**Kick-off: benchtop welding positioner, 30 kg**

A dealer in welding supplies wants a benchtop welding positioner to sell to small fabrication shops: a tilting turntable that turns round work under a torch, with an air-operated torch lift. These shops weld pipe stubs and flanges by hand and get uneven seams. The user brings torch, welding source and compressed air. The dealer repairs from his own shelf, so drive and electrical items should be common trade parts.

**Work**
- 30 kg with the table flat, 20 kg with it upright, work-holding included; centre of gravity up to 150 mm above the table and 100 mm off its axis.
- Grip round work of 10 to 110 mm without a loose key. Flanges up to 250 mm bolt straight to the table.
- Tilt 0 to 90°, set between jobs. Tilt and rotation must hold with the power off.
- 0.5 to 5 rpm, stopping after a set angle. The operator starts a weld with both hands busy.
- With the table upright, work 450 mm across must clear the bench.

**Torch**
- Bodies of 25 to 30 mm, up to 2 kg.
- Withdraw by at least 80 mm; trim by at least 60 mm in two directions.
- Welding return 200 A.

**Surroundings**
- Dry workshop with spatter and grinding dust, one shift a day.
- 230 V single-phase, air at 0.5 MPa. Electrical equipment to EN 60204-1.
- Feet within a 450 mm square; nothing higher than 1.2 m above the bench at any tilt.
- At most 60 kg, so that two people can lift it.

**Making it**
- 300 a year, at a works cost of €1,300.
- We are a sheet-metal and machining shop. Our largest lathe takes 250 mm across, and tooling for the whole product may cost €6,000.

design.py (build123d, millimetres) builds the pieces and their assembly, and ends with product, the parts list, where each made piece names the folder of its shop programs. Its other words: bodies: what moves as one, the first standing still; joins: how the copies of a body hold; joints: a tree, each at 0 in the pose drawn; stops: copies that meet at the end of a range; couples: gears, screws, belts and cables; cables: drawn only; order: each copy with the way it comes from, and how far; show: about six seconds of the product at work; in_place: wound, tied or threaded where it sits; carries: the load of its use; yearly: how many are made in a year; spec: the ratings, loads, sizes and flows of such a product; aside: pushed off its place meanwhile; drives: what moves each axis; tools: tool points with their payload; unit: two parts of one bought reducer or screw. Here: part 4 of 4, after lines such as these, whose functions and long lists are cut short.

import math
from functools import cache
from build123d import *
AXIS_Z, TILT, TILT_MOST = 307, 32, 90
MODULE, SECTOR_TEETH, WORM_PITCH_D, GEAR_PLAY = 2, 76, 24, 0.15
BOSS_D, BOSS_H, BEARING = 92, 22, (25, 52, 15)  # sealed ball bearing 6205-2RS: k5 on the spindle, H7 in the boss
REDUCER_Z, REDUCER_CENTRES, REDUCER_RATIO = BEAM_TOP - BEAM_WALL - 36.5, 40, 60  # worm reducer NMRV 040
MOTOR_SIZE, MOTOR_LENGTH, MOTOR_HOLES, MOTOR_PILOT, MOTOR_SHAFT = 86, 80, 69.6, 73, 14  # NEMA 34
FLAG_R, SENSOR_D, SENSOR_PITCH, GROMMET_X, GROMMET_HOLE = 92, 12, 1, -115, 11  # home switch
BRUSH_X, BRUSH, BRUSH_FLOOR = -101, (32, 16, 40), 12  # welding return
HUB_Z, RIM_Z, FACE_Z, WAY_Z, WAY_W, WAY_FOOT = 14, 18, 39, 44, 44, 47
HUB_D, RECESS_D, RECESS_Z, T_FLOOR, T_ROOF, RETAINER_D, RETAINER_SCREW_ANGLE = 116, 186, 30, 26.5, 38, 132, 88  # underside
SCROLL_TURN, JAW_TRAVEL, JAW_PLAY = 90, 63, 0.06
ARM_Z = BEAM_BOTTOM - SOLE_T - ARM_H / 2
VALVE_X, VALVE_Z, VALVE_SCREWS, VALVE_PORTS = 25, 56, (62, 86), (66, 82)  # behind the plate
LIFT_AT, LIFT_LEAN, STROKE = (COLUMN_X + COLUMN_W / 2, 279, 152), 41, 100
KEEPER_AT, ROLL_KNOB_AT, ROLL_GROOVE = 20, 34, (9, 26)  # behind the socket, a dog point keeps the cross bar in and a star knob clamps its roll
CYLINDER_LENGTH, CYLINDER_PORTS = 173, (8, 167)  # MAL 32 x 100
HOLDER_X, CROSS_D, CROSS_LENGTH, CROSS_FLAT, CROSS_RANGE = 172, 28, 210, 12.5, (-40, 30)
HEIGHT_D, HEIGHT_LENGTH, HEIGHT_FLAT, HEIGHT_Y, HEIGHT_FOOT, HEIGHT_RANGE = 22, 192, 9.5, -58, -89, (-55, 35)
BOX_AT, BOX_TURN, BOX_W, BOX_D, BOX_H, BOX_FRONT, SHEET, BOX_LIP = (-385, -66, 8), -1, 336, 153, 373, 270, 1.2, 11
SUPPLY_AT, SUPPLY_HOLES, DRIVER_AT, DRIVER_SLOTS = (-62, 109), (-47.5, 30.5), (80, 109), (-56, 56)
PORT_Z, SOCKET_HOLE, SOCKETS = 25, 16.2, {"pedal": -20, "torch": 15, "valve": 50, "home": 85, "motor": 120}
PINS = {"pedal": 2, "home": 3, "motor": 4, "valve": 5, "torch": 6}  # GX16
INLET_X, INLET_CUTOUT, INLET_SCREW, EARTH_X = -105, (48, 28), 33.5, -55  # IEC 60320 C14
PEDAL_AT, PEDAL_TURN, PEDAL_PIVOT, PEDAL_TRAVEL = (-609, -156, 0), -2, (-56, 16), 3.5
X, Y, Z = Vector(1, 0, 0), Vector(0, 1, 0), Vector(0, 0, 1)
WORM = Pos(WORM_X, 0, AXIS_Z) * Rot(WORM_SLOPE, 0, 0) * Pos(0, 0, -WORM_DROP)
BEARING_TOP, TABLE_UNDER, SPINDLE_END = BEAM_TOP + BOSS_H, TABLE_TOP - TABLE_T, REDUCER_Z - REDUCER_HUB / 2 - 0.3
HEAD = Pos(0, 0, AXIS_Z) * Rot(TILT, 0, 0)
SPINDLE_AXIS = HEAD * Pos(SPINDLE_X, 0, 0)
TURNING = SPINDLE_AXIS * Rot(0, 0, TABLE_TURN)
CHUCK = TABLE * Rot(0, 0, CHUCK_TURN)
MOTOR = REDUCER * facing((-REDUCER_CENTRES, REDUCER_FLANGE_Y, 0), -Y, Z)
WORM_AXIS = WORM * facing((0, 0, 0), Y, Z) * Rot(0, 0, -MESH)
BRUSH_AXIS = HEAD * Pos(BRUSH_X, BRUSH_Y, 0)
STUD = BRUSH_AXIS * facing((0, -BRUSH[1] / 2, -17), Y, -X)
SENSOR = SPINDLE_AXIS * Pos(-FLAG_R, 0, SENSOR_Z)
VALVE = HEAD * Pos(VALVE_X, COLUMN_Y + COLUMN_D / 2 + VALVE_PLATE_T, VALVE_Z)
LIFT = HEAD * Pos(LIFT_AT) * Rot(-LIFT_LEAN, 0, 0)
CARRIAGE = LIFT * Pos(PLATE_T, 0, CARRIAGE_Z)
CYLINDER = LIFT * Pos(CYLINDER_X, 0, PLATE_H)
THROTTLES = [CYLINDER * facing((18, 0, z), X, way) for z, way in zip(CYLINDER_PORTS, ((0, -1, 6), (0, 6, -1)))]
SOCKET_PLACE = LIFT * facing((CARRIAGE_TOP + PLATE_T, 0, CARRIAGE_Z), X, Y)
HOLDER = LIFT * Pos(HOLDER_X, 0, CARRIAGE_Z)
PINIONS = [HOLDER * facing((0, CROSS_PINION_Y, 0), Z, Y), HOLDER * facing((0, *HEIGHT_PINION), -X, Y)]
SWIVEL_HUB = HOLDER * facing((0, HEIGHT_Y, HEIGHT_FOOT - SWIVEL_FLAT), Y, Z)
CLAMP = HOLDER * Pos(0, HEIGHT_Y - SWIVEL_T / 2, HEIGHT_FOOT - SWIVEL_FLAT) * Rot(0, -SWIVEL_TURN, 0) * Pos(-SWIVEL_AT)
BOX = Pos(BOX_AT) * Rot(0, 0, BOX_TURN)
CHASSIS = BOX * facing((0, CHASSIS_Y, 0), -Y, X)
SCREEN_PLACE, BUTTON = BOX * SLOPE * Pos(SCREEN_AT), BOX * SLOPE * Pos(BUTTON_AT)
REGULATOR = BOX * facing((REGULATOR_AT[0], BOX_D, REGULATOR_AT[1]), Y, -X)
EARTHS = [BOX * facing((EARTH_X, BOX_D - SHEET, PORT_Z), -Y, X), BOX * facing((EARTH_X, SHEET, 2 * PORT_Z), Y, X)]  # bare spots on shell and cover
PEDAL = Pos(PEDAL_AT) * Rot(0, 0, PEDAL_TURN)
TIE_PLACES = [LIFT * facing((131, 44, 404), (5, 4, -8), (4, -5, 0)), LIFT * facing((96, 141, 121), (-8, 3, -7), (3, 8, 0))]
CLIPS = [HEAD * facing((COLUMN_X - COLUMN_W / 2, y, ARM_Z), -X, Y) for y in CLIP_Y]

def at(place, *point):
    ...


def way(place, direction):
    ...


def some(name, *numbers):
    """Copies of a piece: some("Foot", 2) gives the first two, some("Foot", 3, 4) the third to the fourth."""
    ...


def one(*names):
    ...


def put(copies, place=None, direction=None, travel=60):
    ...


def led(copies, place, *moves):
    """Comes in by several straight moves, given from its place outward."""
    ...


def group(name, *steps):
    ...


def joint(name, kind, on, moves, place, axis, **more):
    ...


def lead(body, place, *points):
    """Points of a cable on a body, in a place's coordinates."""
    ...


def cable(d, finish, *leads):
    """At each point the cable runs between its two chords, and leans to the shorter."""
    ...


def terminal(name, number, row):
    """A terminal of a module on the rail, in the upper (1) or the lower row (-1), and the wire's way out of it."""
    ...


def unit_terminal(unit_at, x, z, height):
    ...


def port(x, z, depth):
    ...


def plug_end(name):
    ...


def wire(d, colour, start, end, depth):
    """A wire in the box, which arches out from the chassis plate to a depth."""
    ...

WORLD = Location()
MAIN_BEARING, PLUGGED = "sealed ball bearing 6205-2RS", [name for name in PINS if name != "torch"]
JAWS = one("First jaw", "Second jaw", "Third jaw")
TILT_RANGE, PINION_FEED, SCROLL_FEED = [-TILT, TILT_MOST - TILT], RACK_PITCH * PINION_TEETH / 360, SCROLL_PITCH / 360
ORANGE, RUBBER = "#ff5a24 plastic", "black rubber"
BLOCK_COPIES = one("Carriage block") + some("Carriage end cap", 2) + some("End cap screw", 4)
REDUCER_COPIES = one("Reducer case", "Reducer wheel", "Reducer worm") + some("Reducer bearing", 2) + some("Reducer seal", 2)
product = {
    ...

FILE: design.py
    "joins": [
        # MIG welds. Trunnions, stop pin and socket are welded from behind; the beam is welded with both journals in V-blocks, the cheeks
        # over a piece of the column. The box is TIG stitch-welded, the cover's stud is stud-welded.
        *[[a, b, "weld"] for a, b in [("Right upright-1", "Foot-1"), ("Left upright-1", "Foot-2"), ("Right trunnion-1", "End plate-1"), ("Left trunnion-1", "End plate-2"),
                                      ("End plate-1", "Beam-1"), ("End plate-2", "Beam-1"), ("Arm tube-1", "Arm sole-1"), ("Arm cheek-1", "Arm tube-1"), ("Arm cheek-2", "Arm tube-1"),
                                      ("Bar socket-1", "Carriage bracket-1"), ("Right side-1", "Box shell-1"), ("Left side-1", "Box shell-1"),
                                      ("Stop pin-1", "Left upright-1"), ("Stop bar-1", "End plate-2"), ("Cover stud-1", "Box cover-1")]],
        *[[copy, "Beam-1", "weld"] for copy in some("Weld nut", 4)],
        *[[a, b, "press"] for a, b in [("Worm bush-1", "Shaft block-1"), ("Worm bush-2", "Shaft block-2"), ("Spindle bearing inner ring-1", "Spindle-1"), ("Hub pin-1", "Swivel hub-1"), ("Hub pin-1", "Height bar-1"),
                                       ("Pinion bush-1", "Cross block-1"), ("Pinion bush-2", "Cross block-1"), ("Clamp pin-1", "Clamp cap-1"), ("Column cap-1", "Column-1"), ("Earth stud-1", "Box shell-1")]],
        *[[copy, sheet, "press"] for copy, sheet in zip(some("Clinch nut", 12), ["Left side-1"] * 2 + ["Right side-1"] * 2 + ["Box shell-1"] * 2 + ["Chassis plate-1"] * 4 + ["Box shell-1"] * 2)],
        *[[copy, "Box shell-1", "press"] for copy in some("Standoff", 4) + some("Handle nut", 2)],
        *[[copy, "Box shell-1", "glue"] for copy in some("Rubber foot", 4)],
        *[[copy, "DIN rail-1", "snap"] for copy in one("Circuit breaker", "Control supply", "PLC", "Terminal block") + some("Relay", 2)],
        *[[copy, "Touchscreen-1", "clamp"] for copy in some("Screen clip", 2)],
        *[[copy, "Arm tube-1", "glue"] for copy in some("Cable clip", 2)],
        *[[copy, half, "glue"] for copy, half in zip(some("Torch liner", 3), one("Clamp base", "Clamp base", "Clamp cap"))],
        ["Grommet-1", "Beam-1", "snap"],
    ],

    "joints": [
        joint("handwheel", "hinge", "frame", "handwheel", WORM, -Y, range=[a * SECTOR_TEETH for a in TILT_RANGE]),
        joint("tilt", "hinge", "frame", "head", HEAD, X, range=TILT_RANGE),
        joint("rotation", "hinge", "head", "table", SPINDLE_AXIS * Pos(0, 0, BEARING_TOP - BEARING[2] / 2), Z),
        joint("rotor", "hinge", "head", "rotor", MOTOR, Z),
        joint("scroll", "hinge", "table", "scroll", CHUCK * Pos(0, 0, RIM_Z), -Z, range=[0, JAW_TRAVEL / SCROLL_FEED]),
        *[joint(f"jaw {i + 1}", "slide", "table", f"jaw {i + 1}", CHUCK * Rot(0, 0, 120 * i) * Pos(70, 0, T_ROOF), X, range=[0, JAW_TRAVEL], comes_out=True) for i in range(3)],
        joint("torch lift", "slide", "head", "carriage", CARRIAGE, Z, range=[0, STROKE]),
        joint("torch roll", "hinge", "carriage", "cross bar", SOCKET_PLACE * Pos(0, 0, ROLL_KNOB_AT), Z, holds_by=["Roll knob-1", "Cross bar-1"]),
        joint("cross trim", "slide", "cross bar", "cross block", HOLDER, X, range=CROSS_RANGE, holds_by=["Cross block-1", "Cross bar-1"]),
        joint("cross knob", "hinge", "cross block", "cross knob", PINIONS[0], Z, range=[s / PINION_FEED for s in CROSS_RANGE]),
        joint("height trim", "slide", "cross block", "height bar", HOLDER * Pos(0, HEIGHT_Y, 0), Z, range=HEIGHT_RANGE, holds_by=["Cross block-1", "Height bar-1"]),
        joint("height knob", "hinge", "cross block", "height knob", PINIONS[1], -Z, range=[s / PINION_FEED for s in HEIGHT_RANGE], holds_by=["Cross block-1", "Height bar-1"]),
        joint("torch swivel", "hinge", "height bar", "torch clamp", SWIVEL_HUB, Z, holds_by=["Swivel hub-1", "Clamp base-1"]),
        joint("stop button", "slide", "frame", "stop button", BUTTON, -Z, range=[0, 4]),
        joint("pedal", "hinge", "frame", "pedal", PEDAL * Pos(0, *PEDAL_PIVOT), -X, range=[0, PEDAL_TRAVEL]),
    ],
    "stops": [
        *[{"joint": "tilt", "at": a, "between": ["Stop bar-1", "Stop pin-1"]} for a in TILT_RANGE],
        *[{"joint": "cross trim", "at": s, "between": ["Guide screw-1", "Cross bar-1"]} for s in CROSS_RANGE],
        *[{"joint": "height trim", "at": s, "between": ["Height bar-1", "Guide screw-2"]} for s in HEIGHT_RANGE],
        {"joint": "torch lift", "at": 0, "between": ["Piston rod-1", "Cylinder head-1"]},
        {"joint": "torch lift", "at": STROKE, "between": ["Piston rod-1", "Cylinder tail-1"]},
    ],
    "couples": [
        {"follows": "tilt", "drive": "handwheel", "ratio": 1 / SECTOR_TEETH, "between": ["Worm sector-1", "Worm shaft-1"]},
        {"follows": "rotor", "drive": "rotation", "ratio": REDUCER_RATIO, "between": ["Reducer worm-1", "Reducer wheel-1"], "unit": True},
        *[{"follows": f"jaw {i + 1}", "drive": "scroll", "ratio": SCROLL_FEED, "between": [copy, "Scroll-1"]} for i, copy in enumerate(JAWS)],
        {"follows": "cross trim", "drive": "cross knob", "ratio": PINION_FEED, "between": ["Cross bar-1", "Cross pinion-1"]},
        {"follows": "height trim", "drive": "height knob", "ratio": PINION_FEED, "between": ["Height bar-1", "Height pinion-1"]},
    ],
    "drives": [
        # The motor pulls out at 2.3 N m at 300 rpm; x 60 x 0.45 = 62 N m at 5 rpm, and two thirds of that are rated.
        # At 60:1 the worm locks itself, so the table stays at rest when the stop button or a mains failure cuts the motor.
        {"joint": "rotation", "by": ["Stepper motor-1", "Stepper rotor-1"], "rated": 40, "peak": 60, "speed": 30},
        # Lifting: 0.5 MPa on a bore of 32 less a rod of 12. Lowering: the pressure reducer leaves 80 N
        {"joint": "torch lift", "by": ["Cylinder barrel-1", "Piston rod-1"], "rated": 345, "peak": 346, "speed": 100},
    ],
    "tools": [{"on": "Chuck body-1", "at": at(CHUCK, 0, 0, WAY_Z), "payload_kg": 30}, {"on": "Clamp base-1", "at": at(CLAMP), "payload_kg": 2}],
    "carries": [{"on": JAWS, "newtons": 300}],
    # Rails: 230 V 2 A from the inlet through the breaker to both supplies; earth to the stud, and from there to the motor supply and the cover.
    # 48 V 3.3 A: motor supply, both contacts of relay 1 in series, stepper driver (3.8 A a phase), motor socket, 4 x 0.75 mm2, stepper motor.
    # 24 V 1.5 A: control supply, terminals, PLC, touchscreen. The stop button feeds the coil of relay 1 and the PLC's outputs, so it
    # cuts the motor, opens the torch trigger and drops the valve, which lifts the torch.
    # PLC inputs: pedal (pedal socket), home switch (home socket), stop. Outputs: step and direction (driver), valve 0.13 A (valve
    # socket), relay 2, whose dry contact is the torch trigger (torch socket). Welding return 200 A: bare track under the table, brush, two leads of 16 mm2, M8 stud.
    # Air 0.5 MPa: regulator, valve, two throttles, cylinder; the reducer on the valve leaves 0.1 MPa for the way down. The five sockets have different numbers of pins, so no plug fits another's.
    # Mains cord, shop air, torch and return cables are the user's. Grey and black cables hold several cores, and links on one module are left out
    "cables": [
        cable(8, ORANGE, lead("head", THROTTLES[0], (15, 0, 10), (36, 0, 10)), lead("head", LIFT, (89, -13, 362), (85, -16, 408), (88, -10, 434), (97, 3, 442), (114, 22, 431)),
              lead("head", TIE_PLACES[0], (4.3, 0, -7), (4.3, 0, 7)), lead("head", LIFT, (151, 55, 371), (161, 70, 329), (163, 91, 259), (153, 108, 207), (134, 121, 172)),
              lead("head", TIE_PLACES[1], (-4.3, 0, -7), (-4.3, 0, 7)), lead("head", VALVE, (26, 47, VALVE_PORTS[1]), (11, 47, VALVE_PORTS[1]))),
        cable(8, ORANGE, lead("head", THROTTLES[1], (15, 0, 10), (30, 0, 10)), lead("head", LIFT, (111, 42, 418)),
              lead("head", TIE_PLACES[0], (-4.3, 0, -7), (-4.3, 0, 7)), lead("head", LIFT, (143, 64, 368), (159, 81, 318), (170, 95, 274), (166, 111, 226), (143, 127, 180)),
              lead("head", TIE_PLACES[1], (4.3, 0, -7), (4.3, 0, 7)), lead("head", VALVE, (26, 47, VALVE_PORTS[0]), (11, 47, VALVE_PORTS[0]))),
        cable(8, ORANGE, lead("head", VALVE, (0, 17, -5), (0, 17, -22)), lead("head", HEAD, (18, 420, 6), (-5, 420, -10), (-42, 422, -22), (-67, 412, -48), (-66, 380, ARM_Z + 4), (-66, 300, ARM_Z + 4)),
              *[lead("head", place, (0, -4, 5.5)) for place in CLIPS], lead("head", HEAD, (-80, 92, -66), (-122, 100, -62)),
              lead("frame", WORLD, (-160, 175, 270), (-200, 205, 300), (-240, 165, 300)), lead("frame", REGULATOR, (-62, 0, 21), (-45, 0, 21), (-27, 0, 21))),
        cable(4, RUBBER, lead("head", VALVE, (-24, 15, 93), (-24, 15, 83)), lead("head", HEAD, (-15, 419, 112), (-32, 418, 40), (-56, 418, -12), (-72, 410, -58), (-66, 380, ARM_Z - 5), (-64, 300, ARM_Z - 4)),
              *[lead("head", place, (0, 3, 3.5)) for place in CLIPS], lead("head", HEAD, (-80, 90, -76), (-122, 98, -74)),
              lead("frame", WORLD, (-165, 175, 250), (-215, 225, 215), (-310, 285, 135), (-365, 275, 60), (-345, 205, 35)), plug_end("valve")),
        cable(4, RUBBER, lead("head", SENSOR, (0, 0, -40), (0, 0, -46)), lead("head", HEAD, (-100, 0, -4), (GROMMET_X, 0, -21), (GROMMET_X, 0, -38), (-114, 25, -62), (-122, 90, -84)),
              lead("frame", WORLD, (-165, 170, 235), (-200, 205, 200), (-265, 190, 100)), plug_end("home")),
        cable(7, RUBBER, lead("head", MOTOR, (0, MOTOR_SIZE / 2 + 8, -68), (0, MOTOR_SIZE / 2 + 22, -68)), lead("head", HEAD, (-128, 150, -12)),
              lead("frame", WORLD, (-175, 195, 310), (-225, 250, 245), (-295, 315, 135), (-315, 285, 50), (-275, 205, 33)), plug_end("motor")),
        cable(5, RUBBER, lead("frame", PEDAL, (0, 74, 24), (0, 90, 23)), lead("frame", WORLD, (-611, -35, 13), (-632, 15, 5), (-650, 70, 3), (-620, 160, 3), (-520, 205, 3), (-425, 195, 14)), plug_end("pedal")),
        *[cable(6, RUBBER, lead("head", BRUSH_AXIS, (x, BRUSH[1] / 2, 48), (x, 16, 47.5), (x, 37, 24)), lead("head", STUD, (-x, 17, 22), (-x, 17, 7))) for x in (-5, 5)],
        *[wire(2.6, colour, port(INLET_X + x, PORT_Z + 6, 50), terminal("breaker", pole, -1), 112) for pole, (x, colour) in enumerate([(-14, "brown"), (-4, "blue")])],
        *[wire(2.6, colour, terminal("breaker", pole, 1), terminal("supply", pole + 2, 1), 96 + 4 * pole) for pole, colour in enumerate(["brown", "blue"])],
        *[wire(2.6, colour, terminal("breaker", pole, 1), unit_terminal(SUPPLY_AT, -72, 36 - 10 * pole, 16), 122) for pole, colour in enumerate(["brown", "blue"])],
        wire(2.6, "green", port(INLET_X + 14, PORT_Z - 6, 50), port(EARTH_X - 1.4, PORT_Z + 9, SHEET + 5), 84),
        wire(2.6, "green", port(EARTH_X + 1.4, PORT_Z + 9, SHEET + 5), unit_terminal(SUPPLY_AT, -72, 16, 16), 78),
        cable(2.6, "green plastic", port(EARTH_X + 9, PORT_Z, SHEET + 6), lead("frame", BOX, (-10, 90, 12), (70, 70, 10), (90, 40, 10), (50, 25, 12), (-25, 45, 25)),
              lead("frame", EARTHS[1], (0, 9, 30), (0, 9, 16), (0, 9, 6))),
        wire(2.6, "red", unit_terminal(SUPPLY_AT, -72, -14, 16), terminal("drive relay", 0, -1), 104),
        wire(2.6, "red", terminal("drive relay", 1, -1), unit_terminal(DRIVER_AT, -6, 32, 24), 84),
        wire(2.6, "black", unit_terminal(SUPPLY_AT, -72, -4, 16), unit_terminal(DRIVER_AT, -12, 32, 24), 76),
        wire(6, "black", unit_terminal(DRIVER_AT, 26, 32, 24), port(SOCKETS["motor"], PORT_Z, 9), 78),
        wire(4, "grey", terminal("plc", 11, -1), unit_terminal(DRIVER_AT, -40, 32, 24), 92),
        *[wire(2, colour, terminal("supply", pole, -1), terminal("terminals", 2 * pole, -1), 112 + 4 * pole) for pole, colour in enumerate(["red", "black"])],
        *[wire(2, colour, terminal("terminals", 2 * pole, 1), terminal("plc", pole, 1), 108 + 4 * pole) for pole, colour in enumerate(["red", "black"])],
        cable(5, "grey plastic", terminal("plc", 3, 1), lead("frame", SCREEN_PLACE, (20, -24, -44), (20, -24, -38), (20, -24, -30))),
        *[cable(2, "red plastic", start, lead("frame", BUTTON, (x, -12, -62), (x, -12, -52), (x, -12, -42 - SHEET)))
          for start, x in [(terminal("terminals", 1, 1), 11), (terminal("drive relay", 0, 1), -4), (terminal("plc", 11, 1), -11), (terminal("terminals", 0, 1), 4)]],
        wire(2, "black", terminal("drive relay", 3, 1), terminal("terminals", 3, 1), 82),
        wire(2, "white", terminal("plc", 9, 1), terminal("torch relay", 0, 1), 98),
        wire(2, "black", terminal("torch relay", 3, 1), terminal("terminals", 2, 1), 78),
        wire(4, "grey", terminal("torch relay", 1, -1), port(SOCKETS["torch"], PORT_Z, 9), 100),
        *[wire(4, "grey", terminal("plc", number, -1), port(SOCKETS[name], PORT_Z, 9), 92) for name, number in [("pedal", 3), ("valve", 7), ("home", 9)]],
    ],
    # The welded pieces of each group are painted before anything is screwed to them; pivots, gears and scroll are greased as they go in
    "order": [
        group("left frame", put("Foot-2"), put("Left upright-1", WORLD, Z), put("Stop pin-1", WORLD, -X)),
        group("right frame", put("Foot-1"), put("Right upright-1", WORLD, Z)),
        group("right end", put("End plate-1"), put("Right trunnion-1", WORLD, X)),
        group("left end", put("End plate-2"), put("Left trunnion-1", WORLD, -X), put("Stop bar-1", WORLD, -X)),
        group("arm", put("Arm tube-1"), put("Arm sole-1", HEAD, Z), put("Arm cheek-1", WORLD, X), put("Arm cheek-2", WORLD, -X)),
        group("bracket", put("Carriage bracket-1"), put("Bar socket-1", WORLD, X)),
        group("motor", put(one("Stepper motor", "Stepper rotor")), put("Motor key-1", MOTOR, X, 20)),
        group("spindle", put("Spindle-1"), put(one("Spindle bearing outer ring", "Spindle bearing inner ring"), HEAD, -Z, 110), put("Spindle key-1", TURNING, X, 40)),
        group("head", put("Beam-1"), led(some("Weld nut", 2), HEAD, (0, 0, 5), (-70, 0, 0)), led(some("Weld nut", 3, 4), HEAD, (0, 0, 5), (70, 0, 0)),
              put("@right end", WORLD, X), put("@left end", WORLD, -X), put("Worm sector-1", WORLD, X, 80), put(some("Sector screw", 2), WORLD, X),
              put("Grommet-1", HEAD, -Z), put("Home switch-1", HEAD, Z), put("Home switch nut-1", HEAD, Z),
              put(REDUCER_COPIES, HEAD, -Z, 120), put("Bearing boss-1", HEAD, Z), put("@spindle", HEAD, Z, 130),
              put(some("Boss screw", 4), HEAD, Z), put("End washer-2", HEAD, -Z), put("End screw, thread lock-2", HEAD, -Z),
              put("Insulator-1", HEAD, Y), put(some("Insulator screw", 2), HEAD, Y), put("Brush holder-1", HEAD, Y), put(some("Holder screw", 2), HEAD, Y),
              put("Brush spring-1", HEAD, Z, 80), put("Brush-1", HEAD, Z), put("Return lug-1", HEAD, Y), put("Return nut-1", HEAD, Y),
              put("@motor", HEAD, Y), put(some("Motor screw", 4), HEAD, Y, 100), put("@arm", HEAD, -Z), put(some("Sole screw, thread lock", 4), HEAD, -Z)),
        group("front block", put("Shaft block-1"), put("Worm bush-1", WORM, Y)),
        group("rear block", put("Shaft block-2"), put("Worm bush-2", WORM, -Y)),
        group("worm", put("Worm shaft-1"), put("@front block", WORM, -Y), put("@rear block", WORM, Y, 130),
              put("Brake clamp-1", WORM, Y, 110), put("Brake spring screw-1", WORM, Z), put("Brake spring-1", WORM, -Z), put("Brake nut, thread lock-1", WORM, -Z), put("Brake clamp screw-1", WORM, Y),
              put("Handwheel key-1", WORM_AXIS, X, 30)),
        group("flag", put("Home flag screw-1"), put("Home flag nut-1", HEAD, Z, 20)),
        group("table", put("Table-1"), put("@flag", HEAD, -Z)),
        group("scroll", put("Scroll-1"), put(some("Chuck lever", 2), HEAD, -Z), put(some("Lever screw", 4), HEAD, -Z)),
        group("chuck", put("Chuck body-1"), *[put(copy, CHUCK * Rot(0, 0, 120 * i), X, 120) for i, copy in enumerate(JAWS)], put("@scroll", HEAD, -Z),
              put("Scroll retainer-1", HEAD, -Z), put(some("Retainer screw", 3), HEAD, -Z)),
        group("guide", put(one("Rail", "Carriage block")), put("Carriage end cap-1", LIFT, Z, 130), put("Carriage end cap-2", LIFT, -Z), put(some("End cap screw", 2), LIFT, Z, 130), put(some("End cap screw", 3, 4), LIFT, -Z)),
        group("lift", put("Lift plate-1"), put("@guide", WORLD, X, 100), put(["Rail screw-1", "Rail screw-3", "Rail screw-4"], WORLD, X, 100),
              {**put("Rail screw-2", WORLD, X, 100), "aside": {copy: [round(60 * v, 3) for v in way(LIFT, Z)] for copy in BLOCK_COPIES}}),
        group("valve", put("Valve plate-1"), put(one("Air valve", "Valve coil"), HEAD, Y), put(some("Valve screw", 2), HEAD, -Y), put("Pressure reducer-1", HEAD, Y)),
        group("column", put("Column-1"), put(some("Slot nut", 9), HEAD, Z, 640), put("Column cap-1", HEAD, Z)),
        group("clamp cap", put("Clamp cap-1"), put("Torch liner-3", CLAMP, Y)),
        group("clamp", put("Clamp base-1"), put(some("Torch liner", 2), CLAMP, -Y), put("@clamp cap", CLAMP, -Y), put("Clamp pin-1", CLAMP, X), put("Clamp screw-1", CLAMP, -Y)),
        # The lock lever goes in first, while its arm can still turn all round
        group("holder", put("Cross block-1"), put("Lock lever-1", HOLDER, X), put("Cross bar-1", HOLDER, -X, 160), put("Height bar-1", HOLDER, -Z, 160), put("Guide screw-1", HOLDER, -Z), put("Guide screw-2", HOLDER, -X),
              put("Cross pinion-1", HOLDER, Z, 80), put("Pinion bush-1", HOLDER, Z), put("Cross knob-1", HOLDER, Z, 80), put("Knob set screw-1", PINIONS[0], Y, 10),
              put("Height pinion-1", HOLDER, -X), put("Pinion bush-2", HOLDER, -X), put("Height knob-1", HOLDER, -X), put("Knob set screw-2", PINIONS[1], Y),
              put("Wing screw-1", HOLDER, Z, 30), put("Wing screw-2", HOLDER, X), put("Swivel hub-1", HOLDER, -Z), put("Hub pin-1", HOLDER, Y),
              put("@clamp", HOLDER, -Y), put("Swivel screw-1", HOLDER, Y)),
        group("chassis", put("Chassis plate-1"), put(some("Clinch nut", 7, 10), CHASSIS, -Z, 10), put("DIN rail-1", CHASSIS, Z), put(some("DIN rail screw", 2), CHASSIS, Z),
              put(one("Circuit breaker", "Control supply", "PLC", "Terminal block") + some("Relay", 2), CHASSIS, Z), put(one("Motor supply", "Stepper driver"), CHASSIS, Z),
              put(some("Supply screw", 2), CHASSIS, -Z), put(some("Driver screw", 2), CHASSIS, Z)),
        group("left side", put("Left side-1"), put(some("Clinch nut", 2), BOX, Y, 10)),
        group("right side", put("Right side-1"), put(some("Clinch nut", 3, 4), BOX, Y, 10)),
        group("cover", put("Box cover-1"), put("Cover stud-1", BOX, Y), put("Earth lug-3", BOX, Y), put("Toothed lock washer-2", BOX, Y), put("Earth nut-2", BOX, Y)),
        group("box", put("Box shell-1"), put(some("Clinch nut", 5, 6) + some("Clinch nut", 11, 12), BOX, -Y, 10), put(some("Handle nut", 2), BOX, -Z, 10),
              put(some("Standoff", 4) + one("Earth stud"), BOX, Y), put("@left side", BOX, -X), put("@right side", BOX, X),
              put(some("Rubber foot", 4), BOX, -Z), put("Handle-1", BOX, Z), put(some("Handle screw", 2), BOX, Z), put("Air regulator-1", BOX, Y), put(some("Regulator screw", 2), BOX, Y),
              put(one("Touchscreen", "Touchscreen glass"), BUTTON, Z), *[led(f"Screen clip-{i}", BOX, (10 * s, 0, 0), (0, 30, -30), (0, 0, -80), (0, -140, 0)) for i, s in ((1, 1), (2, -1))],
              put(one("Stop button body", "Stop button head"), BUTTON, Z), led("Stop contact block-1", BOX, (0, 15, -15), (0, 0, -100), (0, -160, 0)),
              put("Mains inlet-1", BOX, Y), put(some("Inlet screw", 2), BOX, Y),
              put([f"{name.title()} socket-1" for name in PINS], BOX, Y), put(some("Socket nut", 5), BOX, -Y, 160), put("Earth lug-1", BOX, -Y, 160), put("Earth lug-2", BOX, -Y, 160),
              put("Toothed lock washer-1", BOX, -Y, 160), put("Earth nut-1", BOX, -Y, 160),
              put("@chassis", BOX, -Y, 160), put(some("Chassis screw", 4), BOX, -Y, 160), put("@cover", BOX, -Y), put(some("Cover screw", 4), BOX, -Y),
              put([f"{name.title()} plug-1" for name in PLUGGED] + one("Socket cap"), BOX, Y)),
        put("@left frame"), put("Pivot ring-2", WORLD, -X), put(some("Ring screw", 4, 6), WORLD, -X),
        put(some("Tie rod", 2), WORLD, X), put(some("Washer", 3, 4), WORLD, -X), put(some("Tie rod screw", 3, 4), WORLD, -X),
        put("@head", WORLD, X), put("@right frame", WORLD, X), put(some("Washer", 2), WORLD, X), put(some("Tie rod screw", 2), WORLD, X),
        put("Pivot ring-1", WORLD, X), put(some("Ring screw", 3), WORLD, X), put("Pivot cap-1", WORLD, X), put("Cap screw, thread lock-1", WORLD, X), put("Pivot cap-2", WORLD, -X), put("Cap screw, thread lock-2", WORLD, -X),
        put("@worm", WORM, -Z, 50), put(some("Washer", 5, 8), WORLD, X), put(some("Block screw", 4), WORLD, X), put("Handwheel-1", WORM, Y), put("End washer-1", WORM, Y), put("End screw, thread lock-1", WORM, Y),
        put("@table", HEAD, Z), put(some("Table screw", 4), HEAD, Z), put("@chuck", HEAD, Z), put(some("Chuck screw", 3), HEAD, Z),
        put("@column", HEAD, Y, 120), put("Cheek screw-1", WORLD, X), put(some("Cheek screw", 2, 5), WORLD, -X), put("@valve", HEAD, Y), put(some("Valve plate screw", 2), HEAD, Y),
        put("@lift", WORLD, X), put(some("Lift plate screw", 2), WORLD, X),
        put(one("Cylinder barrel", "Cylinder head", "Cylinder tail", "Piston rod"), LIFT, Z, 170), led("Nose nut-1", LIFT, (0, 0, -160), (200, 0, 0)),
        led("@bracket", LIFT, (0, 0, -25), (200, 0, 0)), put(some("Carriage washer", 4), WORLD, X, 150), put(some("Carriage screw", 4), WORLD, X, 150),
        led("Rod nut, thread lock-1", LIFT, (0, 0, -17.5), (200, 0, 0)),
        put(["Throttle stem-1", "Throttle elbow-1"], WORLD, X), put(["Throttle stem-2", "Throttle elbow-2"], WORLD, X),
        {"put": some("Cable tie", 2), "in_place": "tied"}, put(some("Cable clip", 2), WORLD, -X, 30), put("@holder", WORLD, X), put("Guide screw-3", LIFT, Y, 15), put("Roll knob-1", LIFT, Y, 15),
        put("@box", WORLD, Z), put(one("Pedal base", "Pedal tread", "Pedal pin"), WORLD, Z),
    ],
    "show": [
        {"move": {"torch lift": STROKE, "handwheel": -TILT * SECTOR_TEETH, "scroll": 900}, "seconds": 1.3},
        {"move": {"scroll": 540, "cross knob": -300, "height knob": -380, "torch roll": -25, "torch swivel": -27}, "seconds": 0.9},
        {"move": {"handwheel": 18 * SECTOR_TEETH}, "seconds": 1.2},
        {"move": {"pedal": PEDAL_TRAVEL, "torch lift": 0}, "seconds": 0.6},
        {"move": {"pedal": 0, "rotation": 365}, "seconds": 2.4, "steady": True},
        {"move": {"torch lift": STROKE}, "seconds": 0.6},
    ],
    "spec": {
        "grams": 50000, "volts": 230, "watts": 180,
        "work": [{"drive": "handwheel", "by": "hand", "out": "tilt", "travel": TILT_MOST, "newtons": 82000}, {"drive": "scroll", "by": "hand", "out": "jaw 1", "travel": JAW_TRAVEL, "newtons": 1000}],
        "loads": [{"on": "Chuck body-1", "newtons": 300}, {"on": "Clamp base-1", "newtons": 20}, {"joint": "rotation", "newton_metres": 40}, {"joint": "handwheel", "newtons": 150}],
        "flows": [{"of": "air", "bar": 1, "in": at(THROTTLES[1], 13, 0, 10), "out": at(CYLINDER, 0, 0, CYLINDER_LENGTH / 1.5), "bore": 2.5}],
    },
}
